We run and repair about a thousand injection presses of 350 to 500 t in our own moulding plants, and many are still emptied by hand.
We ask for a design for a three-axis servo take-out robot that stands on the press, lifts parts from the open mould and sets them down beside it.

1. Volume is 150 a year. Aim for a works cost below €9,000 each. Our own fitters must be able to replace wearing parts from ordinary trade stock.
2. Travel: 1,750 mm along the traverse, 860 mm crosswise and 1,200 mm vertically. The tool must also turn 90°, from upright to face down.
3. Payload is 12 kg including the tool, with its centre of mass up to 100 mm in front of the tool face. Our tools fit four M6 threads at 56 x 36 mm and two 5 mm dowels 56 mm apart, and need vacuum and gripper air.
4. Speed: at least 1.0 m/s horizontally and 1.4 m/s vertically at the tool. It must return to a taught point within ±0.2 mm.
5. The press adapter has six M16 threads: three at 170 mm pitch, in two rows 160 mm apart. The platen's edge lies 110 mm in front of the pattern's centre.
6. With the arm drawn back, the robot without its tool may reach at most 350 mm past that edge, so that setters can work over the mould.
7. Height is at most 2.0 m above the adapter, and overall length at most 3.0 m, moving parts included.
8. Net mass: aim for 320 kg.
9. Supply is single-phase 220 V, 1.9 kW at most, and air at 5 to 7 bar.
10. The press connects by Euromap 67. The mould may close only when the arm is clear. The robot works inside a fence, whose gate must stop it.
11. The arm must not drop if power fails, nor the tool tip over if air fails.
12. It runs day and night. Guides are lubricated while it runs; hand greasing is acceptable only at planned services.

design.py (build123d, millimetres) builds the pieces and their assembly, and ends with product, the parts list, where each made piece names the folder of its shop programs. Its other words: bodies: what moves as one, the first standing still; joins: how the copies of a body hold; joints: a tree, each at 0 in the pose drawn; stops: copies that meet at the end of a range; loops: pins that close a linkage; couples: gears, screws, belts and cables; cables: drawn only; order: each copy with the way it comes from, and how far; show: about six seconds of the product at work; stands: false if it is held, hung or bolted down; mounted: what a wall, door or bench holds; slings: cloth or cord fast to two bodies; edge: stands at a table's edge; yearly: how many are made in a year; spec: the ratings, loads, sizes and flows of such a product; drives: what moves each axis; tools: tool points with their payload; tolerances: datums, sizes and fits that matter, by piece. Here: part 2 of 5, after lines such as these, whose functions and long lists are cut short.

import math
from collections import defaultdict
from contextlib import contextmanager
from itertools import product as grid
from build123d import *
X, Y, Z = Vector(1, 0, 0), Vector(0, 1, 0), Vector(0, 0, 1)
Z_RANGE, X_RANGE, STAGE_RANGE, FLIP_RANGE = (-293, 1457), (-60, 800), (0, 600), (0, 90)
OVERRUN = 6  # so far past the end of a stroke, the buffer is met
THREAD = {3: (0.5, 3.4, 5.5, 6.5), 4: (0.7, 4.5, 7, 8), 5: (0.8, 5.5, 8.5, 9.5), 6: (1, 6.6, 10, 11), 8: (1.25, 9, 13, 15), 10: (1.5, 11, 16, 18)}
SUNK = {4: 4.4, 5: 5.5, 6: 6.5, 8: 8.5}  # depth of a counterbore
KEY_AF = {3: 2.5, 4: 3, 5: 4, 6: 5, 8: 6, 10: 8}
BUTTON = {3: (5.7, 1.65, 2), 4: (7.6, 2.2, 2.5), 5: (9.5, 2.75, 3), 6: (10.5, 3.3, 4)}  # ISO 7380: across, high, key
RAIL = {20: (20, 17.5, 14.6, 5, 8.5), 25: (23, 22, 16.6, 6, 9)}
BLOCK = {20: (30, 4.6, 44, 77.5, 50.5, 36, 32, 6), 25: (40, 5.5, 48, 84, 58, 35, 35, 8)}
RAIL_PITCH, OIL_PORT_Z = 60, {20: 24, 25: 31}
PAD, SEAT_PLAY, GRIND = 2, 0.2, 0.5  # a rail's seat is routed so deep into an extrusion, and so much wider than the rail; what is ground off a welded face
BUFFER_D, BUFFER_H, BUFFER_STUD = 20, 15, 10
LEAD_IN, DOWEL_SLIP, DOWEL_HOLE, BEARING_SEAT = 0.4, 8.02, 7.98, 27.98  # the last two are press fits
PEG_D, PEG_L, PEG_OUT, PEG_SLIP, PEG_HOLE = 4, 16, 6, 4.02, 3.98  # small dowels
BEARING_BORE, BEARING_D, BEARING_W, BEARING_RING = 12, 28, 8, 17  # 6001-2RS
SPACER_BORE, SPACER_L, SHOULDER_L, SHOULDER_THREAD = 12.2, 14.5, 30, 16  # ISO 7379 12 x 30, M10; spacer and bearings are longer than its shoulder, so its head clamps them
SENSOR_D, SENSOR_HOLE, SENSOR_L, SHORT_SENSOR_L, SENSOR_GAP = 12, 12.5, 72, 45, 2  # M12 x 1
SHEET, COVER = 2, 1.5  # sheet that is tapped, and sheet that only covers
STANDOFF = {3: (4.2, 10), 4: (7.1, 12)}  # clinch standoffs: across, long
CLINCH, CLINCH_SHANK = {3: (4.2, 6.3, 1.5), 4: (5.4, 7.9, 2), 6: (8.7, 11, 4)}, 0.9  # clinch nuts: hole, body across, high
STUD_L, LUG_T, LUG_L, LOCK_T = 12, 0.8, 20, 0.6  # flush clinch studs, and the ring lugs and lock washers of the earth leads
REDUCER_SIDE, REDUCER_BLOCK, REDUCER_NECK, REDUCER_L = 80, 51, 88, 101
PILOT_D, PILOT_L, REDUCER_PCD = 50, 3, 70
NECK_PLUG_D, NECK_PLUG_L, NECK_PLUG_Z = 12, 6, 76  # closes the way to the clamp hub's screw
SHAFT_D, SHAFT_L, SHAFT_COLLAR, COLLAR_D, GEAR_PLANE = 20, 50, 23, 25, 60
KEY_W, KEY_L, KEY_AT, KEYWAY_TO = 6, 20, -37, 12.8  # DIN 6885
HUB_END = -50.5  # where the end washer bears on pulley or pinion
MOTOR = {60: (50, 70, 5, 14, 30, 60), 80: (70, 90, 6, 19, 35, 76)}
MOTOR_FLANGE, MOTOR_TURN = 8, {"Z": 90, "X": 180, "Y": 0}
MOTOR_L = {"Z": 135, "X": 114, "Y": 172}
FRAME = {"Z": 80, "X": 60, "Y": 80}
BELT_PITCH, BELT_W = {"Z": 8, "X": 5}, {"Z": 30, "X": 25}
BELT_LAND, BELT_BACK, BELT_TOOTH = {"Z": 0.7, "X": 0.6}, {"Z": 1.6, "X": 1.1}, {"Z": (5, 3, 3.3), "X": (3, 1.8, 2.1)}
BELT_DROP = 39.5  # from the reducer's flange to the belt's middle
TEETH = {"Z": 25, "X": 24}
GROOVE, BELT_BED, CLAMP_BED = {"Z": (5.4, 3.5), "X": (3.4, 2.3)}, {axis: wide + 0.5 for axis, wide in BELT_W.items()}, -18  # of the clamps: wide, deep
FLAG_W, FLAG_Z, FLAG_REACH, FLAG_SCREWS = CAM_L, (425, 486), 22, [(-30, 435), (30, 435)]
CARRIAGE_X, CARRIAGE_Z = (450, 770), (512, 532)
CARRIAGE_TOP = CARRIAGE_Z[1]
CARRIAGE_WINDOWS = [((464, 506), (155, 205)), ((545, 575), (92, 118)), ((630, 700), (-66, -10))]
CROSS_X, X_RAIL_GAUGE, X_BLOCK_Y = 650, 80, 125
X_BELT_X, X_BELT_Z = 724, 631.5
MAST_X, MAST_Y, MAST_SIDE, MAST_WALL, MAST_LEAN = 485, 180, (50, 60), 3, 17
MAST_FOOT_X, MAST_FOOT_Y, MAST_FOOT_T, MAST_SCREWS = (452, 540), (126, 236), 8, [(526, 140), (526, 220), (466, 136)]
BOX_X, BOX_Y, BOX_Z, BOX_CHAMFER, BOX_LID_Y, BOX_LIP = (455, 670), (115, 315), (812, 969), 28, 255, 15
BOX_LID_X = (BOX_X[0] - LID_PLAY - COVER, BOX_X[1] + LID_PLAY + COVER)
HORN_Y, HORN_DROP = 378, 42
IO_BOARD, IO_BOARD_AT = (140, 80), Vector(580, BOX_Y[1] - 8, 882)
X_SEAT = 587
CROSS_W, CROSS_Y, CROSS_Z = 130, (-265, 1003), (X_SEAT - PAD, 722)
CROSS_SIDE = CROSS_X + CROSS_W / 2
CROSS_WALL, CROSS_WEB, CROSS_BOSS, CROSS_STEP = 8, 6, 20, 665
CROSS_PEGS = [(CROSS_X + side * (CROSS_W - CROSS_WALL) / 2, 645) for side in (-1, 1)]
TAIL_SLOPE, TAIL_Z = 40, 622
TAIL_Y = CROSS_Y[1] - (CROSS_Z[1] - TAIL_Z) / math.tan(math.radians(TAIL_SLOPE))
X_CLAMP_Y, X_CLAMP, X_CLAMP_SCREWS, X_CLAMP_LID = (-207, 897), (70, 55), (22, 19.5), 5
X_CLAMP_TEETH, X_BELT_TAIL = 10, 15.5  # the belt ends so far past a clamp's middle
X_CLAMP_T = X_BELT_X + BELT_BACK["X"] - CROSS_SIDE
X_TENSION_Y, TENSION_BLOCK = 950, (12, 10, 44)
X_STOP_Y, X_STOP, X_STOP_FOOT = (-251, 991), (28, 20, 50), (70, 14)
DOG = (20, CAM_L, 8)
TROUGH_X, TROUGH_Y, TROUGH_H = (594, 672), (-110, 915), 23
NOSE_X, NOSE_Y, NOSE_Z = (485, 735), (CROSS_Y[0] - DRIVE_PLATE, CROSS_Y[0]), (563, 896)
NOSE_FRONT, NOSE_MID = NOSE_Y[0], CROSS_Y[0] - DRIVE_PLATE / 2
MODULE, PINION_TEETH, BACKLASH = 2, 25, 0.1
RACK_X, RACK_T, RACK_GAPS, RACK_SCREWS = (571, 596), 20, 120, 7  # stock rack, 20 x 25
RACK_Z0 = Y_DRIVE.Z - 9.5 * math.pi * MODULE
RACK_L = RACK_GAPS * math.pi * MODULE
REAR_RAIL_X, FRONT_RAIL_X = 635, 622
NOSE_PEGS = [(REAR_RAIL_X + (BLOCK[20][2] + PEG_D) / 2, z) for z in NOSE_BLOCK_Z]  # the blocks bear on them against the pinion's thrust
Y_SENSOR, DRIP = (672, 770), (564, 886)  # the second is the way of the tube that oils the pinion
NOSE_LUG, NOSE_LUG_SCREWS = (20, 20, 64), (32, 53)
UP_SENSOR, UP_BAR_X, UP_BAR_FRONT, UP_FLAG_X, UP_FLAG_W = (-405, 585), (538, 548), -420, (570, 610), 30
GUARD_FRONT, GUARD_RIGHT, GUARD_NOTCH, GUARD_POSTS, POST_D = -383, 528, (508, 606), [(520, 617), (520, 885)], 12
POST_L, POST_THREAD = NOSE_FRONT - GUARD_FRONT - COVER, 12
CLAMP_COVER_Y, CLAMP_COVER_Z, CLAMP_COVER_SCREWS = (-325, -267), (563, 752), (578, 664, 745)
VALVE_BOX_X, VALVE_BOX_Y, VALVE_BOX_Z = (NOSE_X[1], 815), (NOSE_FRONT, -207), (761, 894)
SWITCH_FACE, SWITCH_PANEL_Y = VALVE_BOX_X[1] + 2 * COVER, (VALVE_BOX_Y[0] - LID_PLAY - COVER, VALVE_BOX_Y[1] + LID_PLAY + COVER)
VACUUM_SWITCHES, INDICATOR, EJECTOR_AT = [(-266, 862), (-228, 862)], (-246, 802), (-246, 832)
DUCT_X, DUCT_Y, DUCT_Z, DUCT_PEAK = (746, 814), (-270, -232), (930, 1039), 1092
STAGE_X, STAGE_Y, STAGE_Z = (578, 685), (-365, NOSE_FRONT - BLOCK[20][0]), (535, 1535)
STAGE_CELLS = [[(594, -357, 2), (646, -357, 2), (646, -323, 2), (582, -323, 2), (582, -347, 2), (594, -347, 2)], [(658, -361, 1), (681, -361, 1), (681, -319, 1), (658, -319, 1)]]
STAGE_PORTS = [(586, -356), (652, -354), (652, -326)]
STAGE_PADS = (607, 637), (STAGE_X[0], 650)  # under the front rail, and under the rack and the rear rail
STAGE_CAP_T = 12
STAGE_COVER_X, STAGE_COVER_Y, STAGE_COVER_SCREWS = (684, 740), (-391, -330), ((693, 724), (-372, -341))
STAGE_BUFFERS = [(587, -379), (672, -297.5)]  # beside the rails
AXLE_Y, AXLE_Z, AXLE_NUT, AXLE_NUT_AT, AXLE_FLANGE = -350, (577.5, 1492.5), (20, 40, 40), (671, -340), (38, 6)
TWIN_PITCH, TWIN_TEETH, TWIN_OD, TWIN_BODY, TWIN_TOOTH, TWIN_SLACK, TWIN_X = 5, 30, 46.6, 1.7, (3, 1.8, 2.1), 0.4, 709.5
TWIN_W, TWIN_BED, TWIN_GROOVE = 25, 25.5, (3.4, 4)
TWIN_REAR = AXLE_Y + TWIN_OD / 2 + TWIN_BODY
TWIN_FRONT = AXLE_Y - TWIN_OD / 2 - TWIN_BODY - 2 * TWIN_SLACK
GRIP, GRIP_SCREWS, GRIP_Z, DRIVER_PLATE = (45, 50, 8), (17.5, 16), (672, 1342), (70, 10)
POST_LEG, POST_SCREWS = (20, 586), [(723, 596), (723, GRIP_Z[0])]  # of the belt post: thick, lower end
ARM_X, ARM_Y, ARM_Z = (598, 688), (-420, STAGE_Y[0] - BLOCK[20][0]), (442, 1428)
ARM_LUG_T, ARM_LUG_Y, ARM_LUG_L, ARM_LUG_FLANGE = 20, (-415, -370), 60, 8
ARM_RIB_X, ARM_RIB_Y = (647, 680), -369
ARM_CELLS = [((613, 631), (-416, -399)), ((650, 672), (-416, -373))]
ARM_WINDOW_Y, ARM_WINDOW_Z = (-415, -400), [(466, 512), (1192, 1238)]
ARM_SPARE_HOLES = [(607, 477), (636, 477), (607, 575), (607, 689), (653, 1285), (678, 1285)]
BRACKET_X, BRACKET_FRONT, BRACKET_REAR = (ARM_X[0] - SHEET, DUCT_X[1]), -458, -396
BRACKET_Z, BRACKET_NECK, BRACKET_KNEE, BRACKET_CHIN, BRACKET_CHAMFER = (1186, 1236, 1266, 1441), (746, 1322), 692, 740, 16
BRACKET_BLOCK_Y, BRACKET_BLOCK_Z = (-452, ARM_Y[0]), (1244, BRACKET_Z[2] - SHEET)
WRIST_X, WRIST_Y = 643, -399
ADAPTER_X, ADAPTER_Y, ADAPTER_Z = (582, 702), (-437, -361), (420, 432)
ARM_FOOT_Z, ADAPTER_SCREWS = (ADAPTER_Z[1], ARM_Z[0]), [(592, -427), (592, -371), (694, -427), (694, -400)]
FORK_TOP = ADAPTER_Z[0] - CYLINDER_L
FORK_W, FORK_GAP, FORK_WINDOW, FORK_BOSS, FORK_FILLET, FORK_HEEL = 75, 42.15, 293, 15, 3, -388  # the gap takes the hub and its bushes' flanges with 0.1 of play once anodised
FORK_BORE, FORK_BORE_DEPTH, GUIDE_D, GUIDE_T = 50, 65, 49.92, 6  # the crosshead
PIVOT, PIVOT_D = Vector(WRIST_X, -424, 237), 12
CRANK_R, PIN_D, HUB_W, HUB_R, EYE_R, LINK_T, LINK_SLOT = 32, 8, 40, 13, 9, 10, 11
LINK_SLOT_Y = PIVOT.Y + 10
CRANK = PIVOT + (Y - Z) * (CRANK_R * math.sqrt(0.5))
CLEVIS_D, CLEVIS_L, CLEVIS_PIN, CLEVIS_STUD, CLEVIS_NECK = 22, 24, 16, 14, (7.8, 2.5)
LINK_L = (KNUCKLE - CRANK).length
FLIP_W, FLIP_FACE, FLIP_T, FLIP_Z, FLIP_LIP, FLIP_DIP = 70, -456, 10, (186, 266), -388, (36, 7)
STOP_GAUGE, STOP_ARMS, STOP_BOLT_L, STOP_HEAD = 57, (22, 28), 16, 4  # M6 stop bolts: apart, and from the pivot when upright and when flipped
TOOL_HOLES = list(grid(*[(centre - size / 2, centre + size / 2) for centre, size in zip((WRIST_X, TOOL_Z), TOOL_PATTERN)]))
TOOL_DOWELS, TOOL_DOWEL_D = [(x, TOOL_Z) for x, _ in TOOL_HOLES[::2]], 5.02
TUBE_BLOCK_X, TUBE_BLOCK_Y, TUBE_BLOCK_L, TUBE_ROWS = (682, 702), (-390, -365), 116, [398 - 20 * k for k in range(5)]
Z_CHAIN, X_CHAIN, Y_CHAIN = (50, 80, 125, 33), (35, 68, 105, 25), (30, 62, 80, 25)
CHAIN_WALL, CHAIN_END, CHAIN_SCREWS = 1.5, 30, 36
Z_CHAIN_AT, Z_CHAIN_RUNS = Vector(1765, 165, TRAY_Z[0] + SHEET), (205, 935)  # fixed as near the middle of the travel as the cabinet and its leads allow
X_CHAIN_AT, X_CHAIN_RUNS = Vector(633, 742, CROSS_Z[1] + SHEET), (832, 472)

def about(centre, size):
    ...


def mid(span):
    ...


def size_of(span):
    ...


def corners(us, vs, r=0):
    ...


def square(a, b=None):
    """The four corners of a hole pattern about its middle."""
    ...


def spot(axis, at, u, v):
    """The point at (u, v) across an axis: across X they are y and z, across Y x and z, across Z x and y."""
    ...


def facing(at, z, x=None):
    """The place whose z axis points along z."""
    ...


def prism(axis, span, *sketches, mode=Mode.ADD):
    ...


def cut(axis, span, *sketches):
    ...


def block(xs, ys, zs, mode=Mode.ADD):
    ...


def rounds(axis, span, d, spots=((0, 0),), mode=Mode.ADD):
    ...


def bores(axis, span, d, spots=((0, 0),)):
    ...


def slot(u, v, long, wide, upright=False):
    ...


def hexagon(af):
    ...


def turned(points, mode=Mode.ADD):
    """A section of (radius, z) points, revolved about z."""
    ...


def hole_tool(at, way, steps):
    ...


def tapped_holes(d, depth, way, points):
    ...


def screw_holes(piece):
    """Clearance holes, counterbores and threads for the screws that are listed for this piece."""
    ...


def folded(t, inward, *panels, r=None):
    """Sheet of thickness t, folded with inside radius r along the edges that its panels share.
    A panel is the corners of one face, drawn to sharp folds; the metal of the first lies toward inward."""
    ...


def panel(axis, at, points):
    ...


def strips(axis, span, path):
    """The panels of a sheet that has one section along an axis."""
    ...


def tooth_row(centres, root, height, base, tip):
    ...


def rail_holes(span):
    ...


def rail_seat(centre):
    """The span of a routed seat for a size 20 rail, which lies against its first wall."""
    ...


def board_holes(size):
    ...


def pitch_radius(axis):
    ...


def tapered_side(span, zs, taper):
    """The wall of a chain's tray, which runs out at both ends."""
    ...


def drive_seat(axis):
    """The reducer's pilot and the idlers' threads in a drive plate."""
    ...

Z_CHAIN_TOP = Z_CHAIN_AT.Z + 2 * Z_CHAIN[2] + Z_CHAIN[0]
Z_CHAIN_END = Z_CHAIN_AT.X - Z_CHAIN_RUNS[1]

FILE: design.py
def make_chain_driver():
    """Bracket by which the carriage pulls the traverse chain."""
    step, low, high = CARRIAGE_X[1] - 4, CARRIAGE_TOP + SHEET, Z_CHAIN_TOP + SHEET
    with BuildPart() as driver:
        folded(SHEET, -Z, *strips(Y, about(Z_CHAIN_AT.Y, Z_CHAIN[1] - 4), [(step - 34, low), (step, low), (step, high), (Z_CHAIN_END + CHAIN_END, high)]))
        screw_holes("Chain driver")
    return driver.part


MAST_Z = (CARRIAGE_TOP + MAST_FOOT_T, BOX_Z[0])
MAST_SHIFT = size_of(MAST_Z) * math.tan(math.radians(MAST_LEAN))
MAST_L = math.hypot(MAST_SHIFT, size_of(MAST_Z))
MAST_AT = facing((MAST_X, MAST_Y, MAST_Z[0]), Vector(0, MAST_SHIFT, size_of(MAST_Z)).normalized())


def make_mast_foot():
    with BuildPart() as foot:
        prism(Z, (CARRIAGE_TOP, MAST_Z[0]), corners(MAST_FOOT_X, MAST_FOOT_Y, 6))
        cut(Z, (CARRIAGE_TOP, MAST_Z[0]), corners(*CARRIAGE_WINDOWS[0], 8))
        screw_holes("Mast foot")
    return foot.part


def make_mast():
    """Leaning rectangular tube that carries the raised box and its cables; drawn upright, with both ends mitred."""
    (w, h), long, rise = MAST_SIDE, MAST_L, MAST_SIDE[1] / 2 * math.tan(math.radians(MAST_LEAN))
    with BuildPart() as mast:
        prism(Z, (-rise, long + rise), corners(about(0, w), about(0, h), MAST_WALL + 1))
        cut(Z, (-rise, long + rise), corners(about(0, w - 2 * MAST_WALL), about(0, h - 2 * MAST_WALL), 1))
        prism(X, about(0, w), [(-h / 2, -rise), (h / 2, rise), (h / 2, long + rise), (-h / 2, long - rise)], mode=Mode.INTERSECT)
    return mast.part


def make_box_body():
    (front, rear), (low, high), c = BOX_Y, BOX_Z, BOX_CHAMFER
    side = [(front, low), (rear, low), (rear, high - 4), (rear - 4, high), (front + c, high), (front, high - c)]
    with BuildPart() as body:
        folded(SHEET, Z, panel(Z, low, corners(BOX_X, BOX_Y)), *[panel(X, x, side) for x in BOX_X])
        cut(Z, (low, low + SHEET), corners(about(MAST_X + 1, MAST_SIDE[0] - 10), about(MAST_Y + MAST_SHIFT, MAST_SIDE[1] - 8), 5))
        screw_holes("Box body")
    return body.part


X_CHAIN_TOP, HORN_X = X_CHAIN_AT.Z + 2 * X_CHAIN[2] + X_CHAIN[0], about(X_CHAIN_AT.X, X_CHAIN[1] + 6)


def make_box_back():
    """The crosswise chain comes in through its notch and is bolted under its top."""
    (left, right), rear, top = BOX_X, BOX_Y[1] + SHEET, BOX_Z[1] + SHEET
    wall = [(left, BOX_Z[0]), (right, BOX_Z[0]), (right, top - HORN_DROP), (HORN_X[0], top - HORN_DROP), (HORN_X[0], top), (left, top)]
    with BuildPart() as back:
        folded(SHEET, -Z, panel(Z, top, corners(BOX_X, (BOX_LID_Y, rear))), panel(Y, rear, wall))
        bores(Y, (BOX_Y[1], rear), STANDOFF[3][0], [(IO_BOARD_AT.X + u, IO_BOARD_AT.Z + v) for u, v in board_holes(IO_BOARD)])
        screw_holes("Box back")
    return back.part


def make_chain_horn():
    """Channel that leads the crosswise chain into the raised box."""
    top, root, low = X_CHAIN_TOP + SHEET, BOX_Y[1], X_CHAIN_TOP + 2 * SHEET - HORN_DROP
    side = [(root, top), (HORN_Y - 26, top), (HORN_Y, top - 20), (HORN_Y, low), (root, low)]
    with BuildPart() as horn:
        folded(SHEET, -Z, panel(Z, top, corners(HORN_X, (root - SHEET, HORN_Y - 22))), *[panel(X, x, side) for x in HORN_X], r=1)
    return horn.part


def make_box_lid():
    xs, front, top = BOX_LID_X, BOX_Y[0] - COVER - 1.5, BOX_Z[1] + COVER + 1.5
    brow, crown = top - BOX_CHAMFER, front + BOX_CHAMFER
    skin = strips(X, xs, [(front, BOX_Z[0]), (front, brow), (crown, top), (BOX_LID_Y, top)])
    lips = [panel(X, x, corners((front, front + BOX_LIP + 3), (BOX_Z[0], brow - 3))) for x in xs] + [panel(X, x, corners((crown + 3, BOX_LID_Y), (top - BOX_LIP - 3, top))) for x in xs]
    with BuildPart() as lid:
        folded(COVER, Y, *skin, *lips)
        screw_holes("Box lid")
    return lid.part


# ================================================================ crosswise beam
CROSS_SECTION = corners(about(CROSS_X, CROSS_W), CROSS_Z, 2)
CROSS_HALF_CELL = [(CROSS_W / 2 - u, z, 2) for u, z in (
    (CROSS_BOSS, X_SEAT + CROSS_WALL), (CROSS_BOSS, X_SEAT + CROSS_BOSS), (CROSS_WALL, X_SEAT + CROSS_BOSS), (CROSS_WALL, CROSS_STEP), (CROSS_WEB, CROSS_STEP + 8),
    (CROSS_WEB, CROSS_Z[1] - CROSS_BOSS), (CROSS_BOSS, CROSS_Z[1] - CROSS_BOSS), (CROSS_BOSS, CROSS_Z[1] - CROSS_WEB))]
CROSS_CELL = [(CROSS_X + u, z, r) for u, z, r in CROSS_HALF_CELL] + [(CROSS_X - u, z, r) for u, z, r in CROSS_HALF_CELL[::-1]]


def make_cross_beam():
    """The rails' seats and the end that takes the nose plate are machined."""
    r = PEG_HOLE / 2
    with BuildPart() as beam:
        prism(Y, CROSS_Y, CROSS_SECTION)
        cut(Y, CROSS_Y, CROSS_CELL)
        cut(X, about(CROSS_X, CROSS_W), [(TAIL_Y, CROSS_Z[1]), (CROSS_Y[1], TAIL_Z), (CROSS_Y[1], CROSS_Z[1])])
        cut(Y, CROSS_Y, *[corners(rail_seat(x), (CROSS_Z[0], X_SEAT)) for x in about(CROSS_X, X_RAIL_GAUGE)])
        add([hole_tool(spot(Y, CROSS_Y[0], *at), Y, [(r, 0), (r, PEG_L), (0, PEG_L + 0.6 * r)]) for at in CROSS_PEGS], mode=Mode.SUBTRACT)
        screw_holes("Cross beam")
    return beam.part


def make_tail_cover():
    lift = SHEET * math.tan(math.radians(90 - TAIL_SLOPE) / 2) + 0.8
    path = [(CROSS_Y[1] + SHEET, CROSS_Z[0]), (CROSS_Y[1] + SHEET, TAIL_Z + lift), (TAIL_Y + SHEET + 4, CROSS_Z[1] + lift - 4 * math.tan(math.radians(TAIL_SLOPE)))]
    with BuildPart() as cover:
        folded(SHEET, -Y, *strips(X, about(CROSS_X, CROSS_W), path))
        screw_holes("Tail cover")
    return cover.part


X_CLAMP_HOLES = list(grid((-X_CLAMP_SCREWS[0], 0, X_CLAMP_SCREWS[0]), about(0, 2 * X_CLAMP_SCREWS[1])))


def make_belt_clamp():
    """Toothed bed for an end of the crosswise belt, which leaves along +x; a screw in its other end pulls it along its slots."""
    (long, wide), land, (groove, deep) = X_CLAMP, X_CLAMP_T - BELT_LAND["X"] - BELT_BACK["X"], GROOVE["X"]
    with BuildPart() as bed:
        block(about(0, long), about(0, wide), (0, X_CLAMP_T))
        cut(Z, (land, X_CLAMP_T), corners((CLAMP_BED, long), about(0, BELT_BED["X"]), 3))
        cut(Z, (land - deep, X_CLAMP_T), *[slot(BELT_PITCH["X"] * (k + 0.5) - X_BELT_TAIL, 0, BELT_BED["X"] + groove, groove, True) for k in range(X_CLAMP_TEETH)])
        cut(Z, (0, X_CLAMP_T), *[slot(u, v, 10, THREAD[5][1]) for u, v in X_CLAMP_HOLES])
        tapped_holes(5, 13, X, [(-long / 2, 0, X_CLAMP_T / 2)])
    return bed.part


def make_clamp_lid():
    with BuildPart() as lid:
        prism(Z, (0, X_CLAMP_LID), corners(about(0, X_CLAMP[0]), about(0, X_CLAMP[1]), 2))
        cut(Z, (0, X_CLAMP_LID), *[slot(u, v, 10, THREAD[5][1]) for u, v in X_CLAMP_HOLES])
    return lid.part


def make_tension_block():
    with BuildPart() as lug:
        block((CROSS_SIDE, CROSS_SIDE + TENSION_BLOCK[0]), about(X_TENSION_Y, TENSION_BLOCK[1]), about(X_BELT_Z, TENSION_BLOCK[2]))
        screw_holes("Tension block")
    return lug.part


X_STOP_BUFFER, X_STOP_SCREWS = 39, [(0, 28), (0, 49)]


def make_stop_block():
    """Its foot reaches toward the carriage, along +y, so that a blow on the buffer has no leverage on its screws."""
    (wide, thick, high), (long, foot) = X_STOP, X_STOP_FOOT
    heel, face = about(0, thick)
    with BuildPart() as stop:
        prism(X, about(0, wide), [(heel, 0), (heel, -high), (face, -high), (face, -foot, 8), (heel + long, -foot), (heel + long, 0)])
        bores(Z, (-foot, 0), THREAD[8][1], X_STOP_SCREWS)
        bores(Y, about(0, thick), 6, [(0, -X_STOP_BUFFER)])
    return stop.part


DOG_SCREWS = [(0, -30), (0, 30)]


def make_switch_dog():
    with BuildPart() as dog:
        block(about(0, DOG[0]), about(0, DOG[1]), (0, DOG[2]))
        bores(Z, (0, DOG[2]), THREAD[4][1], DOG_SCREWS)
        bores(Z, (DOG[2] - SUNK[4], DOG[2]), THREAD[4][3], DOG_SCREWS)
    return dog.part


def make_chain_trough():
    zs = (CROSS_Z[1], CROSS_Z[1] + TROUGH_H)
    with BuildPart() as trough:
        folded(SHEET, Z, panel(Z, zs[0], corners(TROUGH_X, TROUGH_Y)), *[panel(X, x, tapered_side(TROUGH_Y, zs, 72)) for x in TROUGH_X])
        screw_holes("Chain trough")
    return trough.part


# ================================================================ nose
def make_nose_plate():
    with BuildPart() as plate:
        prism(Y, NOSE_Y, corners(NOSE_X, NOSE_Z, 3))
        drive_seat("Y")
        bores(Y, NOSE_Y, SENSOR_HOLE, [Y_SENSOR])
        bores(Y, NOSE_Y, 4.2, [DRIP])
        bores(Y, NOSE_Y, PEG_SLIP, CROSS_PEGS)
        bores(Y, NOSE_Y, PEG_HOLE, NOSE_PEGS)
        screw_holes("Nose plate")
    return plate.part


def make_nose_lug():
    """Lies on the nose plate with z = 0; a buffer of the first stage strikes its end y = 0"""
    (wide, high, long), holes = NOSE_LUG, [(0, y) for y in NOSE_LUG_SCREWS]
    with BuildPart() as lug:
        block(about(0, wide), (0, long), (0, high))
        bores(Z, (0, high), THREAD[8][1], holes)
        bores(Z, (high - SUNK[8], high), THREAD[8][3], holes)
    return lug.part


def make_switch_bar():
    """Holds the arm-up switch out beside the second stage."""
    with BuildPart() as bar:
        block(UP_BAR_X, (UP_BAR_FRONT, NOSE_FRONT), about(UP_SENSOR[1], UP_FLAG_W))
        bores(X, UP_BAR_X, SENSOR_HOLE, [UP_SENSOR])
        screw_holes("Switch bar")
    return bar.part


PINION_SPAN = (HUB_END, -SHAFT_COLLAR)
PINION_FACE, PINION_HUB = 20, 40  # of a stock gear, whose hub is cut to length


def make_pinion():
    pitch = MODULE * PINION_TEETH / 2
    base, root, tip = pitch * math.cos(math.radians(20)), pitch - 1.25 * MODULE, pitch + MODULE
    involute = lambda r: math.sqrt(r * r - base * base) / base - math.acos(base / r)
    half = lambda r: (math.pi * MODULE / 2 - BACKLASH) / (2 * pitch) + involute(pitch) - involute(max(r, base))
    polar = lambda r, a: (r * math.cos(a), r * math.sin(a))
    radii = [base + (tip - base) * k / 4 for k in range(5)]
    with BuildPart() as pinion:
        with BuildSketch(Plane.XY.offset(PINION_SPAN[0])):
            with BuildLine():
                for k in range(PINION_TEETH):
                    at, step = 2 * math.pi * k / PINION_TEETH, 2 * math.pi / PINION_TEETH
                    for side in (-1, 1):
                        Line(polar(root, at + side * half(root)), polar(base, at + side * half(base)))
                        Spline([polar(r, at + side * half(r)) for r in radii])
                    ThreePointArc(polar(tip, at - half(tip)), polar(tip, at), polar(tip, at + half(tip)))
                    ThreePointArc(polar(root, at + half(root)), polar(root, at + step / 2), polar(root, at + step - half(root)))
            make_face()
        extrude(amount=PINION_FACE)
        rounds(Z, (PINION_SPAN[0] + PINION_FACE, PINION_SPAN[1]), PINION_HUB)
        bores(Z, PINION_SPAN, SHAFT_D)
        block((0, KEYWAY_TO), about(0, KEY_W), PINION_SPAN, Mode.SUBTRACT)
    return pinion.part


def make_guard_post():
    with BuildPart() as post:
        rounds(Z, (0, POST_L), POST_D)
        tapped_holes(5, POST_THREAD, Z, [(0, 0, 0)])
        tapped_holes(5, POST_THREAD, -Z, [(0, 0, POST_L)])
    return post.part


def make_gear_guard():
    left, (low, high) = NOSE_X[0] - COVER, NOSE_Z
    front = [(left, low), (GUARD_NOTCH[0], low), GUARD_NOTCH, (GUARD_RIGHT, GUARD_NOTCH[1]), (GUARD_RIGHT, high), (left, high)]
    with BuildPart() as guard:
        folded(COVER, X, panel(X, left, corners((GUARD_FRONT, NOSE_Y[1]), NOSE_Z)), panel(Y, GUARD_FRONT, front))
        screw_holes("Gear guard")
    return guard.part


def make_clamp_cover():
    (front, rear), (low, shoulder), neck = CLAMP_COVER_Y, CLAMP_COVER_Z, VALVE_BOX_Y[0] - 1
    with BuildPart() as cover:
        prism(X, (NOSE_X[1], NOSE_X[1] + COVER), [(y, z, 3) for y, z in ((front, low), (rear, low), (rear, shoulder), (neck, shoulder), (neck, NOSE_Z[1]), (front, NOSE_Z[1]))])
        screw_holes("Clamp cover")
    return cover.part


def make_belt_post():
    """Holds the rear run of the doubling belt still on the nose plate; its leg bridges the crosswise belt's tension screw"""
    (low, high), leg, (under, over), gap = about(GRIP_Z[0], GRIP[1]), NOSE_FRONT - POST_LEG[0], about(X_BELT_Z, 22), NOSE_FRONT - 8
    with BuildPart() as post:
        prism(X, about(TWIN_X, GRIP[0]), [(NOSE_FRONT, high), (TWIN_REAR, high), (TWIN_REAR, low), (leg, low, 6), (leg, POST_LEG[1]), (NOSE_FRONT, POST_LEG[1]),
                                          (NOSE_FRONT, under), (gap, under, 6), (gap, over, 6), (NOSE_FRONT, over)])
        bores(Y, (leg, gap), THREAD[6][1], [(CROSS_SIDE + X_CLAMP_T / 2, X_BELT_Z)])  # way of the key
        screw_holes("Belt post")
    return post.part


def make_valve_box():
    (left, right), (front, rear) = VALVE_BOX_X, VALVE_BOX_Y
    with BuildPart() as box:
        folded(SHEET, Y, *strips(Z, VALVE_BOX_Z, [(right, front), (left, front), (left, rear), (right, rear)]))
        screw_holes("Valve box")
    return box.part


def make_valve_box_top():
    zs = (VALVE_BOX_Z[1], VALVE_BOX_Z[1] + SHEET)
    with BuildPart() as top:
        prism(Z, zs, corners(VALVE_BOX_X, VALVE_BOX_Y, 4))
        cut(Z, zs, corners((DUCT_X[0] + 5, DUCT_X[1] - 5), (DUCT_Y[0], DUCT_Y[1] + 4), 5))
    return top.part


def make_duct():
    (front, rear), (sill, top), foot = DUCT_Y, DUCT_Z, VALVE_BOX_Z[1] + SHEET
    leg = lambda crown: [(front, sill), (front + 6, sill), (front + 6, foot), (rear, foot), *crown, (front, top)]
    with BuildPart() as duct:
        folded(SHEET, Y, panel(Y, front, corners(DUCT_X, DUCT_Z)), panel(X, DUCT_X[0], leg([(rear, top)])),
               panel(X, DUCT_X[1], leg([(rear, DUCT_PEAK), (front + 20, DUCT_PEAK), (front + 6, top)])))
        screw_holes("Duct")
    return duct.part


def make_switch_panel():
    face, ys, zs = SWITCH_FACE, SWITCH_PANEL_Y, (VALVE_BOX_Z[0], VALVE_BOX_Z[1] + SHEET)
    with BuildPart() as plate:
        folded(COVER, Y, *strips(Z, zs, [(face - 13, ys[0]), (face, ys[0]), (face, ys[1]), (face - 22, ys[1])]))
        bores(X, (face - COVER, face), 10.2, [*VACUUM_SWITCHES, INDICATOR])
        screw_holes("Switch panel")
    return plate.part


# ================================================================ telescopic arm
STAGE_SECTION = [(STAGE_X[0], STAGE_Y[0], 2), (STAGE_PADS[0][0], STAGE_Y[0], 0.5), *[(x, STAGE_Y[0] - PAD, 0.5) for x in STAGE_PADS[0]], (STAGE_PADS[0][1], STAGE_Y[0], 0.5), (STAGE_X[1], STAGE_Y[0], 2),
                 (STAGE_X[1], STAGE_Y[1], 2), (STAGE_PADS[1][1], STAGE_Y[1], 0.5), *[(x, STAGE_Y[1] + PAD, 0.5) for x in STAGE_PADS[1][::-1]]]
STAGE_SEATS = [rail_seat(FRONT_RAIL_X)], [rail_seat(REAR_RAIL_X), RACK_X]

def make_first_stage():
    with BuildPart() as stage:
        prism(Z, STAGE_Z, STAGE_SECTION)
        cut(Z, STAGE_Z, *STAGE_CELLS)
        for seats, ys in zip(STAGE_SEATS, ((STAGE_Y[0] - PAD, STAGE_Y[0]), (STAGE_Y[1], STAGE_Y[1] + PAD))):
            cut(Z, STAGE_Z, *[corners(xs, ys) for xs in seats])
        cut(X, (AXLE_NUT_AT[0], STAGE_X[1]), *[slot(AXLE_Y, z, 18, 10.4, True) for z in AXLE_Z])  # the pulleys' axles slide here to tension the belt
        screw_holes("First stage")
    return stage.part


def make_rack():
    pitch, slope = math.pi * MODULE, math.tan(math.radians(20))
    width = lambda depth: pitch / 2 + BACKLASH + 2 * slope * (MODULE - depth)
    gaps = tooth_row([RACK_Z0 + pitch * (k + 0.5) for k in range(RACK_GAPS)], RACK_X[0], 2.25 * MODULE, width(0), width(2.25 * MODULE))
    with BuildPart() as rack:
        prism(Y, (STAGE_Y[1], STAGE_Y[1] + RACK_T), [(RACK_X[1], RACK_Z0), (RACK_X[0], RACK_Z0), *[(x, z) for z, x in gaps], (RACK_X[0], RACK_Z0 + RACK_L), (RACK_X[1], RACK_Z0 + RACK_L)])
        screw_holes("Rack")
    return rack.part


def make_stage_cap():
    """Closes either end of the first stage and carries its buffers and its cover."""
    front, rear, nose, side = STAGE_Y[0] - PAD, STAGE_Y[1] + PAD, STAGE_COVER_Y[0] + COVER, STAGE_COVER_X[1] - COVER
    (fx, fy), (rx, ry), (ear, brow), zs = *STAGE_BUFFERS, (12, 9), (0, STAGE_CAP_T)
    edge = [(fx - ear, fy - brow), (STAGE_PADS[0][1], fy - brow), (STAGE_PADS[0][1], front), (STAGE_X[1], front), (STAGE_X[1], nose), (side, nose),
            (side, STAGE_COVER_Y[1]), (STAGE_X[1], rear), (STAGE_X[1], ry + brow), (rx - ear, ry + brow), (rx - ear, rear), (fx - ear, rear)]
    with BuildPart() as cap:
        prism(Z, zs, [(x, y, 3) for x, y in edge])
        bores(Z, zs, THREAD[6][1], [*STAGE_PORTS, (AXLE_NUT_AT[0], AXLE_Y)])
        bores(Z, zs, 6, STAGE_BUFFERS)
        tapped_holes(4, 8, Y, [(x, nose, mid(zs)) for x in STAGE_COVER_SCREWS[0]])
        tapped_holes(4, 8, -X, [(side, y, mid(zs)) for y in STAGE_COVER_SCREWS[1]])
    return cap.part


def make_axle_nut():
    """Slides in the first stage behind a pulley's axle; the tension screw enters along -z"""
    deep, wide, long = AXLE_NUT
    with BuildPart() as nut:
        block(about(0, deep), about(0, wide), (-12, long - 12))
        bores(X, about(0, deep), 10, [(AXLE_Y - AXLE_NUT_AT[1], 0)])
        tapped_holes(6, 14, -Z, [(0, AXLE_Y - AXLE_NUT_AT[1], long - 12)])
    return nut.part


def make_axle_stand():
    """Spacer of a doubling pulley; its flange spans the slot in the first stage's wall and takes the belt's moment"""
    (flange, thick), bore, ring_r = AXLE_FLANGE, SPACER_BORE / 2, BEARING_RING / 2
    with BuildPart() as stand:
        turned([(bore, 0), (flange / 2, 0), (flange / 2, thick), (ring_r + 2, thick), (ring_r, thick + 2), (ring_r, SPACER_L), (bore, SPACER_L)])
    return stand.part


def make_stage_cover():
    (left, right), (front, rear) = STAGE_COVER_X, STAGE_COVER_Y
    with BuildPart() as cover:
        folded(COVER, Y, *strips(Z, (STAGE_Z[0] - STAGE_CAP_T, STAGE_Z[1] + STAGE_CAP_T), [(left, front), (right, front), (right, rear)]))
        screw_holes("Stage cover")
    return cover.part


def make_belt_grip():
    """Toothed plate for the doubling belt, which runs along y with its back on z = 0"""
    (wide, long, thick), (groove, deep) = GRIP, TWIN_GROOVE
    with BuildPart() as grip:
        block(about(0, wide), about(0, long), (-thick, 0))
        block(about(0, TWIN_BED), about(0, long), (-TWIN_BODY, 0), Mode.SUBTRACT)
        cut(Z, (-deep, 0), *[slot(0, TWIN_PITCH * (k - 4.5), TWIN_BED + groove, groove) for k in range(10)])
        bores(Z, (-thick, 0), THREAD[4][1], square(2 * GRIP_SCREWS[0], 2 * GRIP_SCREWS[1]))
    return grip.part


def make_belt_driver():
    """Ties the front run of the doubling belt to the second stage"""
    with BuildPart() as driver:
        block((ARM_RIB_X[1], TWIN_X + GRIP[0] / 2), (TWIN_FRONT - DRIVER_PLATE[1], TWIN_FRONT), about(GRIP_Z[1], DRIVER_PLATE[0]))
        screw_holes("Belt driver")
    return driver.part


ARM_SECTION = [(ARM_X[0], ARM_Y[0], 2), (ARM_X[1], ARM_Y[0], 2), (ARM_X[1], ARM_Y[1], 1), (ARM_RIB_X[1], ARM_Y[1], 1),
               (ARM_RIB_X[1], ARM_RIB_Y, 2), (ARM_RIB_X[0], ARM_RIB_Y, 2), (ARM_RIB_X[0], ARM_Y[1], 1), (ARM_X[0], ARM_Y[1], 1)]
ARM_VOIDS = [corners(xs, ys, 2) for xs, ys in ARM_CELLS]


def make_second_stage():
    with BuildPart() as arm:
        prism(Z, ARM_Z, ARM_SECTION)
        cut(Z, ARM_Z, *ARM_VOIDS)
        cut(X, (mid(ARM_CELLS[1][0]), ARM_X[1]), *[corners(ARM_WINDOW_Y, zs, 5.5) for zs in ARM_WINDOW_Z])  # the tubes go in and come out
        tapped_holes(4, 8, Y, [(x, ARM_Y[0], z) for x, z in ARM_SPARE_HOLES])  # for the tool's clips
        screw_holes("Second stage")
    return arm.part


ARM_LUG_Z = about(STAGE_Z[0] + BUFFER_H + STAGE_RANGE[1] + OVERRUN + ARM_LUG_L / 2, ARM_LUG_L)


def make_arm_lug():
    """Lands on the first stage's front buffer, and catches the second stage if its belt breaks"""
    side, rear = ARM_X[0], ARM_LUG_Y[1]
    with BuildPart() as lug:
        block((side - ARM_LUG_FLANGE, side), ARM_LUG_Y, ARM_LUG_Z)
        block((side - ARM_LUG_T, side), (rear - ARM_LUG_T, rear), ARM_LUG_Z)
        screw_holes("Arm lug")
    return lug.part


def make_arm_flag():
    """Stands before the arm-up switch only while the second stage itself is up"""
    back = ARM_Y[1] + SHEET
    with BuildPart() as flag:
        folded(SHEET, -Y, *strips(Z, about(UP_SENSOR[1], UP_FLAG_W), [(UP_FLAG_X[1], back), (UP_FLAG_X[0], back), (UP_FLAG_X[0], back - FLAG_REACH)]))
        screw_holes("Arm flag")
    return flag.part


def make_chain_bracket():
    """Faceted bracket that carries the moving end of the vertical chain on the second stage."""
    (left, right), front, rear, c = BRACKET_X, BRACKET_FRONT, BRACKET_REAR, BRACKET_CHAMFER
    (chin, low, ledge, top), (neck, shoulder), lap = BRACKET_Z, BRACKET_NECK, ARM_Y[0] - 1.5
    face = panel(Y, front, [(left, low), (right - c, low), (right - c, top), (neck, top), (neck, shoulder), (BRACKET_KNEE, ledge), (left, ledge)])
    slope = [(left + 3, front, low), (right - c, front, low), (BRACKET_CHIN, lap, chin), (left + 3, lap, chin)]
    bevel = [(right - c, front, low), (right, front + c, low + 15), (right, front + c, top), (right - c, front, top)]
    side = panel(X, right, corners((front + c, rear), (low + 14, top)))
    skirt = [(right, front + c + 3, low + 14), (right, rear, low + 14), (BRACKET_CHIN + 3, rear, chin), (BRACKET_CHIN + 3, lap + 3, chin)]
    a, b, tip = Vector(bevel[0]), Vector(bevel[1]), Vector(slope[2])
    facet = [a + (b - a) * 0.1, b + (a - b) * 0.1, tip + ((a + b) / 2 - tip) * 0.15]  # its seams are left open
    ears = [panel(X, left, corners((front, rear), (low + 2.5, ledge - 2.5))), panel(X, neck, corners((front, rear - 2), (shoulder + 6, top)))]
    shelf = panel(Z, ledge, corners((left + 2.5, BRACKET_KNEE - 6), (front, ARM_Y[0])))
    with BuildPart() as bracket:
        folded(SHEET, Y, face, slope, bevel, side, *ears, shelf, skirt, facet)
        screw_holes("Chain bracket")
    return bracket.part


def make_bracket_block():
    """Carries the chain bracket's shelf on the second stage"""
    with BuildPart() as seat:
        block(ARM_X, BRACKET_BLOCK_Y, BRACKET_BLOCK_Z)
        screw_holes("Bracket block")
    return seat.part


# ================================================================ wrist
def make_arm_foot():
    with BuildPart() as foot:
        block(ADAPTER_X, ADAPTER_Y, ARM_FOOT_Z)
        screw_holes("Arm foot")
    return foot.part


def make_wrist_adapter():
    with BuildPart() as adapter:
        block(ADAPTER_X, ADAPTER_Y, ADAPTER_Z)
        screw_holes("Wrist adapter")
    return adapter.part


FORK_X, FORK_Y = about(WRIST_X, FORK_W), about(WRIST_Y, FORK_W)
UPRIGHT_STOPS = [Vector(x, FORK_Y[0], PIVOT.Z + STOP_ARMS[0]) for x in about(WRIST_X, STOP_GAUGE)]
FLIPPED_STOPS = [(x, PIVOT.Y + STOP_ARMS[1]) for x in about(WRIST_X, STOP_GAUGE)]
PIN_LOCK = (WRIST_X + STOP_GAUGE / 2, PIVOT.Y)


def make_wrist_fork():
    """Its bore guides the crosshead. The upright flip bears on two bolts in its cheeks, and the flipped one's own bolts bear on their heels."""
    (front, rear), low = FORK_Y, PIVOT.Z - FORK_BOSS
    cheek = [(front, FORK_TOP), (front, low, 12), (PIVOT.Y + 16, low, 12), (FORK_HEEL, PIVOT.Z + 16, 10), (FORK_HEEL, PIVOT.Z + 42, 10), (rear, FORK_WINDOW + 4, 10), (rear, FORK_TOP)]
    with BuildPart() as fork:
        prism(X, FORK_X, cheek)
        cut(Y, FORK_Y, corners(about(WRIST_X, FORK_GAP), (low - 20, FORK_WINDOW), FORK_FILLET))
        add(hole_tool((WRIST_X, WRIST_Y, FORK_TOP), -Z, [(FORK_BORE / 2 + LEAD_IN, 0), (FORK_BORE / 2, LEAD_IN), (FORK_BORE / 2, FORK_BORE_DEPTH)]), mode=Mode.SUBTRACT)
        bores(X, FORK_X, PIVOT_D, [(PIVOT.Y, PIVOT.Z)])
        bores(Z, (low, PIVOT.Z), 5, [PIN_LOCK])
        tapped_holes(6, 13, Y, UPRIGHT_STOPS)
        screw_holes("Wrist fork")
    return fork.part


def make_flip_bracket():
    """The tool plate, with its hub and crank."""
    (low, high), back, floor = FLIP_Z, FLIP_FACE + FLIP_T, FLIP_Z[0] + FLIP_T
    plate = [(FLIP_FACE, low, 2), (FLIP_LIP, low), (FLIP_LIP, floor), (back, floor, 8.5), (back, high), (FLIP_FACE, high, 2)]
    hub = [(back, floor), (FLIP_LIP, low), (FLIP_LIP, CRANK.Z - 1, EYE_R), (PIVOT.Y + 5.4, PIVOT.Z + HUB_R, HUB_R), (back, PIVOT.Z + HUB_R, 8.5), (back, high), (back - 1, high)]
    with BuildPart() as flip:
        prism(X, about(WRIST_X, FLIP_W), plate)
        prism(X, about(WRIST_X, HUB_W), hub)
        cut(Y, (LINK_SLOT_Y, FORK_Y[1]), corners(about(WRIST_X, LINK_SLOT), (floor + 1, high + 10), LINK_SLOT / 2))
        bores(X, about(WRIST_X, HUB_W), PIVOT_D + 2, [(PIVOT.Y, PIVOT.Z)])
        bores(X, about(WRIST_X, HUB_W), DOWEL_HOLE, [(CRANK.Y, CRANK.Z)])
        cut(Y, (FLIP_FACE, back + 1), corners(about(WRIST_X, FLIP_DIP[0]), about(high + FLIP_DIP[1], 4 * FLIP_DIP[1]), FLIP_DIP[1]))
        bores(Y, (FLIP_FACE, back), 6, TOOL_HOLES)
        bores(Y, (FLIP_FACE, back), TOOL_DOWEL_D, TOOL_DOWELS)
        bores(Z, (low, floor), 6, FLIPPED_STOPS)
    return flip.part


CLIP_GROOVE, CLIP_T = 9, 1.1  # DIN 6799
PIN_SHANK, PIN_ENDS, PIN_CLIPS = PIVOT_D - 0.03, (-4, FORK_W + 4), (-CLIP_T, FORK_W + 0.22)  # piston-rod bar 12 f7


def make_pivot_pin():
    """Stock bar with a clip at each end; the first clip bears on the fork at z = 0."""
    r, neck, (low, high) = PIN_SHANK / 2, CLIP_GROOVE / 2, PIN_ENDS
    grooves = [p for z in PIN_CLIPS for p in ((r, z - 0.02), (neck, z - 0.02), (neck, z + CLIP_T + 0.03), (r, z + CLIP_T + 0.03))]
    with BuildPart() as pin:
        turned([(0, low), (r - 0.5, low), (r, low + 0.5), *grooves, (r, high - 0.5), (r - 0.5, high), (0, high)])
    return pin.part


def make_wrist_link():
    with BuildPart() as link:
        prism(Z, about(0, LINK_T), slot(LINK_L / 2, 0, LINK_L + 2 * EYE_R, 2 * EYE_R))
        bores(Z, about(0, LINK_T), PIN_D + 2, [(0, 0), (LINK_L, 0)])
    return link.part


def make_clevis():
    """Screws into the piston rod, whose end lies on z = 0"""
    r, low, (neck, relief) = CLEVIS_D / 2, -CLEVIS_L, CLEVIS_NECK
    with BuildPart() as clevis:
        turned([(0, low), (r, low), (r, 0), (neck / 2, 0), (neck / 2, relief), (5, relief), (5, CLEVIS_STUD - 1), (4, CLEVIS_STUD), (0, CLEVIS_STUD)])
        block(about(0, LINK_SLOT), about(0, CLEVIS_D), (low, EYE_R + 1 - CLEVIS_PIN), Mode.SUBTRACT)
        bores(X, about(0, CLEVIS_D), DOWEL_HOLE, [(0, -CLEVIS_PIN)])
    return clevis.part


GUIDE_BORE = CLEVIS_D - 0.03


def make_guide_ring():
    """Crosshead, pressed on the clevis: it passes the link's side thrust to the fork and spares the piston rod"""
    r, bore = GUIDE_D / 2, GUIDE_BORE / 2
    with BuildPart() as guide:
        turned([(bore, 0), (r - LEAD_IN, 0), (r, LEAD_IN), (r, GUIDE_T - LEAD_IN), (r - LEAD_IN, GUIDE_T), (bore + LEAD_IN, GUIDE_T), (bore, GUIDE_T - LEAD_IN)])
    return guide.part


def make_tube_block():
    with BuildPart() as bar:
        block(TUBE_BLOCK_X, TUBE_BLOCK_Y, (ADAPTER_Z[0] - TUBE_BLOCK_L, ADAPTER_Z[0]))
        bores(Y, TUBE_BLOCK_Y, 5, [(mid(TUBE_BLOCK_X), z) for z in TUBE_ROWS])  # M5 for a push-in fitting at each end
        screw_holes("Tube block")
    return bar.part


# ================================================================ bought parts
THREADS = defaultdict(list)  # of bought parts, in their own coordinates


def has_thread(piece, d, starts, way, long, pitch=None, male=False):
    THREADS[piece] += [{"male": male, "d": d, "pitch": pitch or THREAD[d][0], "from": list(Vector(p)), "to": list(Vector(p) + way * long)} for p in starts]


def ports(piece):
    """The tapped holes that are listed for a bought part."""
    holes = [(Vector(t["from"]), Vector(t["to"]) - Vector(t["from"]), t["d"] / 2) for t in THREADS[piece] if not t["male"]]
    add([hole_tool(start, run.normalized(), [(r, 0), (r, run.length)]) for start, run, r in holes], mode=Mode.SUBTRACT)


def ring(bore, outside, wide):
    with BuildPart() as part:
        rounds(Z, (0, wide), outside)
        bores(Z, (0, wide), bore)
    return part.part


def cap_screw(d, long):
    r, head = d / 2, THREAD[d][2] / 2
    with BuildPart() as screw:
        turned([(0, -long), (r - 0.12 * d, -long), (r, 0.12 * d - long), (r, 0), (head, 0), (head, 0.9 * d), (head - 0.1 * d, d), (0, d)])
        cut(Z, (0.45 * d, d), hexagon(KEY_AF[d]))
    return screw.part


def button_screw(d, long):
    r, (head, high, key) = d / 2, BUTTON[d]
    with BuildPart() as screw:
        turned([(0, -long), (r - 0.12 * d, -long), (r, 0.12 * d - long), (r, 0), (head / 2, 0), (head / 2, 0.15 * high), (0.42 * head, 0.55 * high), (0.62 * key, high), (0, high)])
        cut(Z, (0.4 * high, high), hexagon(key))
    return screw.part


def make_stop_bolt():
    with BuildPart() as bolt:
        turned([(0, -STOP_BOLT_L), (2.3, -STOP_BOLT_L), (3, 0.7 - STOP_BOLT_L), (3, 0), (0, 0)])
        prism(Z, (0, STOP_HEAD), hexagon(10))
    return bolt.part


SET_SCREW_L = 8


def make_set_screw():
    with BuildPart() as screw:
        turned([(0, -SET_SCREW_L), (1.75, -SET_SCREW_L), (2.5, 0.75 - SET_SCREW_L), (2.5, 0), (0, 0)])
        cut(Z, (-3, 0), hexagon(2.5))
    return screw.part


BUSH_BORE = 12  # shaft diameter
BUSH_OD = 14  # housing bore
BUSH_L = 12  # length in all, flange included
BUSH_FLANGE = 20  # flange diameter
BUSH_WALL = 1.0  # wall and flange thickness
BUSH_CH = 0.6  # length of the 20 degree lead-in outside


def make_pivot_bush():
    lead = BUSH_CH * math.tan(math.radians(20))
    with BuildPart() as bush:
        with Locations((0, 0, BUSH_WALL - BUSH_L)):
            Cylinder(BUSH_OD / 2, BUSH_L, align=(Align.CENTER, Align.CENTER, Align.MIN))
        chamfer(bush.edges().filter_by(GeomType.CIRCLE).sort_by(Axis.Z)[0], BUSH_CH, lead, reference=bush.faces().filter_by(GeomType.CYLINDER)[0])
        Cylinder(BUSH_FLANGE / 2, BUSH_WALL, align=(Align.CENTER, Align.CENTER, Align.MIN))
        Cylinder(BUSH_BORE / 2, 3 * BUSH_L, mode=Mode.SUBTRACT)
        fillet(bush.edges().filter_by(GeomType.CIRCLE).group_by(Axis.Z)[-1].sort_by(SortBy.RADIUS)[0], 0.9 * BUSH_WALL)  # the bend
        with Locations((0, -BUSH_FLANGE / 2, 0)):
            Box(0.1 + 0.008 * BUSH_OD, BUSH_FLANGE, 3 * BUSH_L, mode=Mode.SUBTRACT)  # the joint
    return bush.part


def dowel(d, long):
    r, lead = d / 2, d / 10
    with BuildPart() as pin:
        turned([(0, 0), (r - lead, 0), (r, lead), (r, long - lead), (r - lead, long), (0, long)])
    return pin.part


def nut(d, af, high):
    with BuildPart() as part:
        prism(Z, (0, high), hexagon(af))
        bores(Z, (0, high), d)
    return part.part


def make_e_clip():
    with BuildPart() as clip:
        rounds(Z, (0, CLIP_T), 18.5)
        bores(Z, (0, CLIP_T), CLIP_GROOVE)
        block((0, 10), about(0, 0.85 * CLIP_GROOVE), (0, CLIP_T), Mode.SUBTRACT)
    return clip.part


has_thread("Axle", 10, [(0, 0, -SHOULDER_L - 3)], -Z, SHOULDER_THREAD - 3, male=True)


def make_axle():
    neck, end = -SHOULDER_L - 3, -SHOULDER_L - SHOULDER_THREAD
    with BuildPart() as axle:
        turned([(0, end), (4, end), (5, end + 1), (5, neck), (3.8, neck), (3.8, -SHOULDER_L), (BEARING_BORE / 2, -SHOULDER_L), (BEARING_BORE / 2, 0), (9, 0), (9, 7.2), (8.2, 8), (0, 8)])
        cut(Z, (3, 8), hexagon(6))
    return axle.part


has_thread("Buffer", 6, [(0, 0, 0)], -Z, BUFFER_STUD, male=True)


def clinch_nut(d):
    """Its body stands on z = 0."""
    hole, wide, high = CLINCH[d]
    with BuildPart() as part:
        turned([(d / 2, -CLINCH_SHANK), (hole / 2, -CLINCH_SHANK), (hole / 2, 0), (wide / 2, 0), (wide / 2, high), (d / 2, high)])
    return part.part


def clinch_stud(d):
    """Its head lies flush in the sheet's face z = 0."""
    with BuildPart() as stud:
        turned([(0, 0), (d / 2, 0), (d / 2, STUD_L - 0.5), (d / 2 - 0.5, STUD_L), (0, STUD_L)])
    return stud.part


def make_earth_lug():
    with BuildPart() as lug:
        rounds(Z, (0, LUG_T), 10)
        block((0, LUG_L / 2), about(0, 5), (0, LUG_T))
        rounds(X, (LUG_L / 2 - 1, LUG_L), 5.6, [(0, 2.8)])
        bores(X, (LUG_L / 2 + 2, LUG_L), 4, [(0, 2.8)])
        bores(Z, (0, LUG_T), 5.3)
    return lug.part


def make_buffer():
    with BuildPart() as buffer:
        turned([(0, -BUFFER_STUD), (3, -BUFFER_STUD), (3, 0), (BUFFER_D / 2, 0), (BUFFER_D / 2, BUFFER_H, 3), (0, BUFFER_H)])
    return buffer.part


for name, long in (("Proximity switch", SENSOR_L), ("Arm-up switch", SHORT_SENSOR_L)):
    has_thread(name, SENSOR_D, [(0, 0, 2)], Z, long - 2, 1, True)


def proximity_switch(long):
    """Its sensing face lies on z = 0."""
    with BuildPart() as switch:
        turned([(0, 0), (5.2, 0), (5.2, 2), (SENSOR_D / 2, 2), (SENSOR_D / 2, long), (3, long), (3, long + 4), (0, long + 4)])
    return switch.part


# ---------------------------------------------------------------- guides
def rail_section(size, play=0):
    w, h, waist = RAIL[size][0] / 2 + play, RAIL[size][1], RAIL[size][2] / 2 + play
    half = [(w, 0), (w, 0.3 * h), (waist, 0.42 * h), (waist, 0.58 * h), (w, 0.7 * h), (w, h - 1), (w - 1, h + play)]
    return half + [(-u, v) for u, v in half[::-1]]


def profile_rail(size, span):
    """Lies along x about its middle, on z = 0."""
    wide, high, _, d, sunk = RAIL[size]
    holes, end = [(u - mid(span), 0) for u in rail_holes(span)], size_of(span) / 2
    with BuildPart() as rail:
        prism(X, (-end, end), rail_section(size))
        cut(Z, (0, high), *[[(i * end, k * wide / 2), (i * (end - 2), k * wide / 2), (i * end, k * (wide / 2 - 1))] for i, k in square(2)])  # lead-in for the blocks
        bores(Z, (0, high), THREAD[d][1], holes)
        bores(Z, (high - sunk, high), THREAD[d][3], holes)
    return rail.part


for name, size in (("Z block", 25), ("X block", 20), ("Y block", 20)):
    has_thread(name, RAIL[size][3], [(u, v, BLOCK[size][0]) for u, v in square(*BLOCK[size][5:7])], -Z, BLOCK[size][7] + 1)
    has_thread(name, 6, [(BLOCK[size][3] / 2, 0, OIL_PORT_Z[size])], -X, 8)


def guide_block(size, piece):
    top, gap, wide, long, steel = BLOCK[size][:5]
    with BuildPart() as carriage:
        prism(X, about(0, steel), corners(about(0, wide), (gap, top), 1))
        prism(X, about(0, long), corners(about(0, wide - 1.5), (gap, top - 1), 2))  # end caps and wipers
        cut(X, about(0, long), rail_section(size, 0.04))
        ports(piece)
    return carriage.part


# ---------------------------------------------------------------- servo drives
def motor_holes(axis):
    return square(MOTOR[FRAME[axis]][1] / math.sqrt(2))


REDUCER_HOLES = square(REDUCER_PCD / math.sqrt(2))
INPUT_D = 34
for name in FRAME:
    has_thread(f"{name} reducer housing", 6, [(u, v, 0) for u, v in REDUCER_HOLES], Z, 14)
    has_thread(f"{name} reducer housing", MOTOR[FRAME[name]][2], [(u, v, REDUCER_L) for u, v in motor_holes(name)], -Z, REDUCER_L - REDUCER_NECK)
    has_thread(f"{name} reducer output", 6, [(0, 0, -SHAFT_L)], Z, 17)


def reducer_housing(axis):
    """Its flange lies on z = 0 and its output points to -z."""
    pilot, neck = MOTOR[FRAME[axis]][0], MOTOR[FRAME[axis]][5]
    with BuildPart() as housing:
        rounds(Z, (-PILOT_L, 0), PILOT_D)
        prism(Z, (0, REDUCER_BLOCK), corners(about(0, REDUCER_SIDE), about(0, REDUCER_SIDE), 4))
        rounds(Z, (REDUCER_BLOCK, REDUCER_NECK), neck)
        prism(Z, (REDUCER_NECK, REDUCER_L), corners(about(0, FRAME[axis]), about(0, FRAME[axis]), 3))
        bores(Z, (-PILOT_L, GEAR_PLANE), COLLAR_D + 0.1)
        bores(Z, (20, REDUCER_L), INPUT_D + 0.1)
        bores(Z, (REDUCER_L - PILOT_L - 0.5, REDUCER_L), pilot)
        bores(Y, (0, neck), NECK_PLUG_D, [(0, NECK_PLUG_Z)])
        ports(f"{axis} reducer housing")
    return housing.part


def make_neck_plug():
    with BuildPart() as plug:
        rounds(Z, (0, NECK_PLUG_L), NECK_PLUG_D)
    return plug.part


KEY_SLOT, KEY_FLOOR = slot(0, KEY_AT, KEY_L, KEY_W, True), SHAFT_D / 2 - 3.5


def make_reducer_output():
    r = SHAFT_D / 2
    with BuildPart() as shaft:
        turned([(0, -SHAFT_L), (r - 1, -SHAFT_L), (r, 1 - SHAFT_L), (r, -SHAFT_COLLAR), (COLLAR_D / 2, -SHAFT_COLLAR), (COLLAR_D / 2, 20.05), (INPUT_D / 2, 20.05), (INPUT_D / 2, GEAR_PLANE - 0.05), (0, GEAR_PLANE - 0.05)])
        cut(X, (KEY_FLOOR, r), KEY_SLOT)
        ports("Z reducer output")
    return shaft.part


def reducer_input(axis):
    shaft, reach = MOTOR[FRAME[axis]][3:5]
    with BuildPart() as hub:
        rounds(Z, (GEAR_PLANE, REDUCER_L - 6), INPUT_D)
        bores(Z, (REDUCER_L - reach - 1, REDUCER_L), shaft)
    return hub.part


def make_key():
    with BuildPart() as key:
        prism(X, (KEY_FLOOR, KEY_FLOOR + KEY_W), KEY_SLOT)
    return key.part


def motor_sockets(axis):
    """Where the power and the encoder lead leave a motor, toward its flange."""
    return [(FRAME[axis] / 2 + 8, side * 11, MOTOR_L[axis] - 34) for side in (-1, 1)]


def motor_case(axis):
    """Its flange lies on z = 0 and its shaft points to -z."""
    side, long, (pilot, _, d, shaft) = FRAME[axis], MOTOR_L[axis], MOTOR[FRAME[axis]][:4]
    with BuildPart() as case:
        rounds(Z, (-PILOT_L, 0), pilot)
        for zs, inset in (((0, long - 26), 0), ((long - 26, long - 25), 2), ((long - 25, long), 0)):  # stator, seam, encoder cap
            prism(Z, zs, corners(about(0, side - inset), about(0, side - inset), 3))
        cut(Z, (MOTOR_FLANGE, long), *[corners(about(u * 1.2, abs(u) * 0.4 + 2 * d + 2), about(v * 1.2, abs(v) * 0.4 + 2 * d + 2), d) for u, v in motor_holes(axis)])
        for x, y, z in motor_sockets(axis):
            prism(Z, (z, z + 26), corners((side / 2 - 2, x + 8), about(y, 17), 2))
        bores(Z, (0, MOTOR_FLANGE), THREAD[d][1], motor_holes(axis))
        bores(Z, (-PILOT_L, 15), shaft + 0.1)
        bores(Z, (15, long - 30), side / 2 + 0.1)
    return case.part


def motor_rotor(axis):
    shaft, reach = MOTOR[FRAME[axis]][3:5]
    with BuildPart() as rotor:
        rounds(Z, (-reach, 16), shaft)
        rounds(Z, (15.05, MOTOR_L[axis] - 30.05), FRAME[axis] / 2)
    return rotor.part


def tooth_gaps(count, radius, zs, d):
    bores(Z, zs, d, [(radius * math.sin(2 * math.pi * (k + 0.5) / count), radius * math.cos(2 * math.pi * (k + 0.5) / count)) for k in range(count)])


def drive_pulley(axis):
    r, rim, (low, high), (base, _, deep) = pitch_radius(axis) - BELT_LAND[axis], pitch_radius(axis) + 1, about(-BELT_DROP, BELT_W[axis] + 1), BELT_TOOTH[axis]
    with BuildPart() as pulley:
        turned([(13.5, HUB_END), (13.5, low - 1.5), (rim, low - 1.5), (rim, low), (r, low), (r, high), (rim, high), (rim, high + 1.5),
                (16, high + 1.5), (16, -SHAFT_COLLAR), (SHAFT_D / 2, -SHAFT_COLLAR), (SHAFT_D / 2, HUB_END)])
        tooth_gaps(TEETH[axis], r - deep + base / 2 - 0.1, (low, high), base + 0.2)
        block((0, KEYWAY_TO), about(0, KEY_W), PINION_SPAN, Mode.SUBTRACT)
    return pulley.part


def open_belt(axis, span):
    """Runs along x from 0, with its pitch line on y = 0 and its teeth toward -y."""
    (base, tip, high), pitch, land, back = BELT_TOOTH[axis], BELT_PITCH[axis], BELT_LAND[axis], BELT_BACK[axis]
    teeth = tooth_row([pitch * (k + 0.5) for k in range(round(size_of(span) / pitch))], -land, -high, base, tip)
    with BuildPart() as belt:
        prism(Z, about(0, BELT_W[axis]), [(0, back), (0, -land), *teeth, (size_of(span), -land), (size_of(span), back)])
    return belt.part
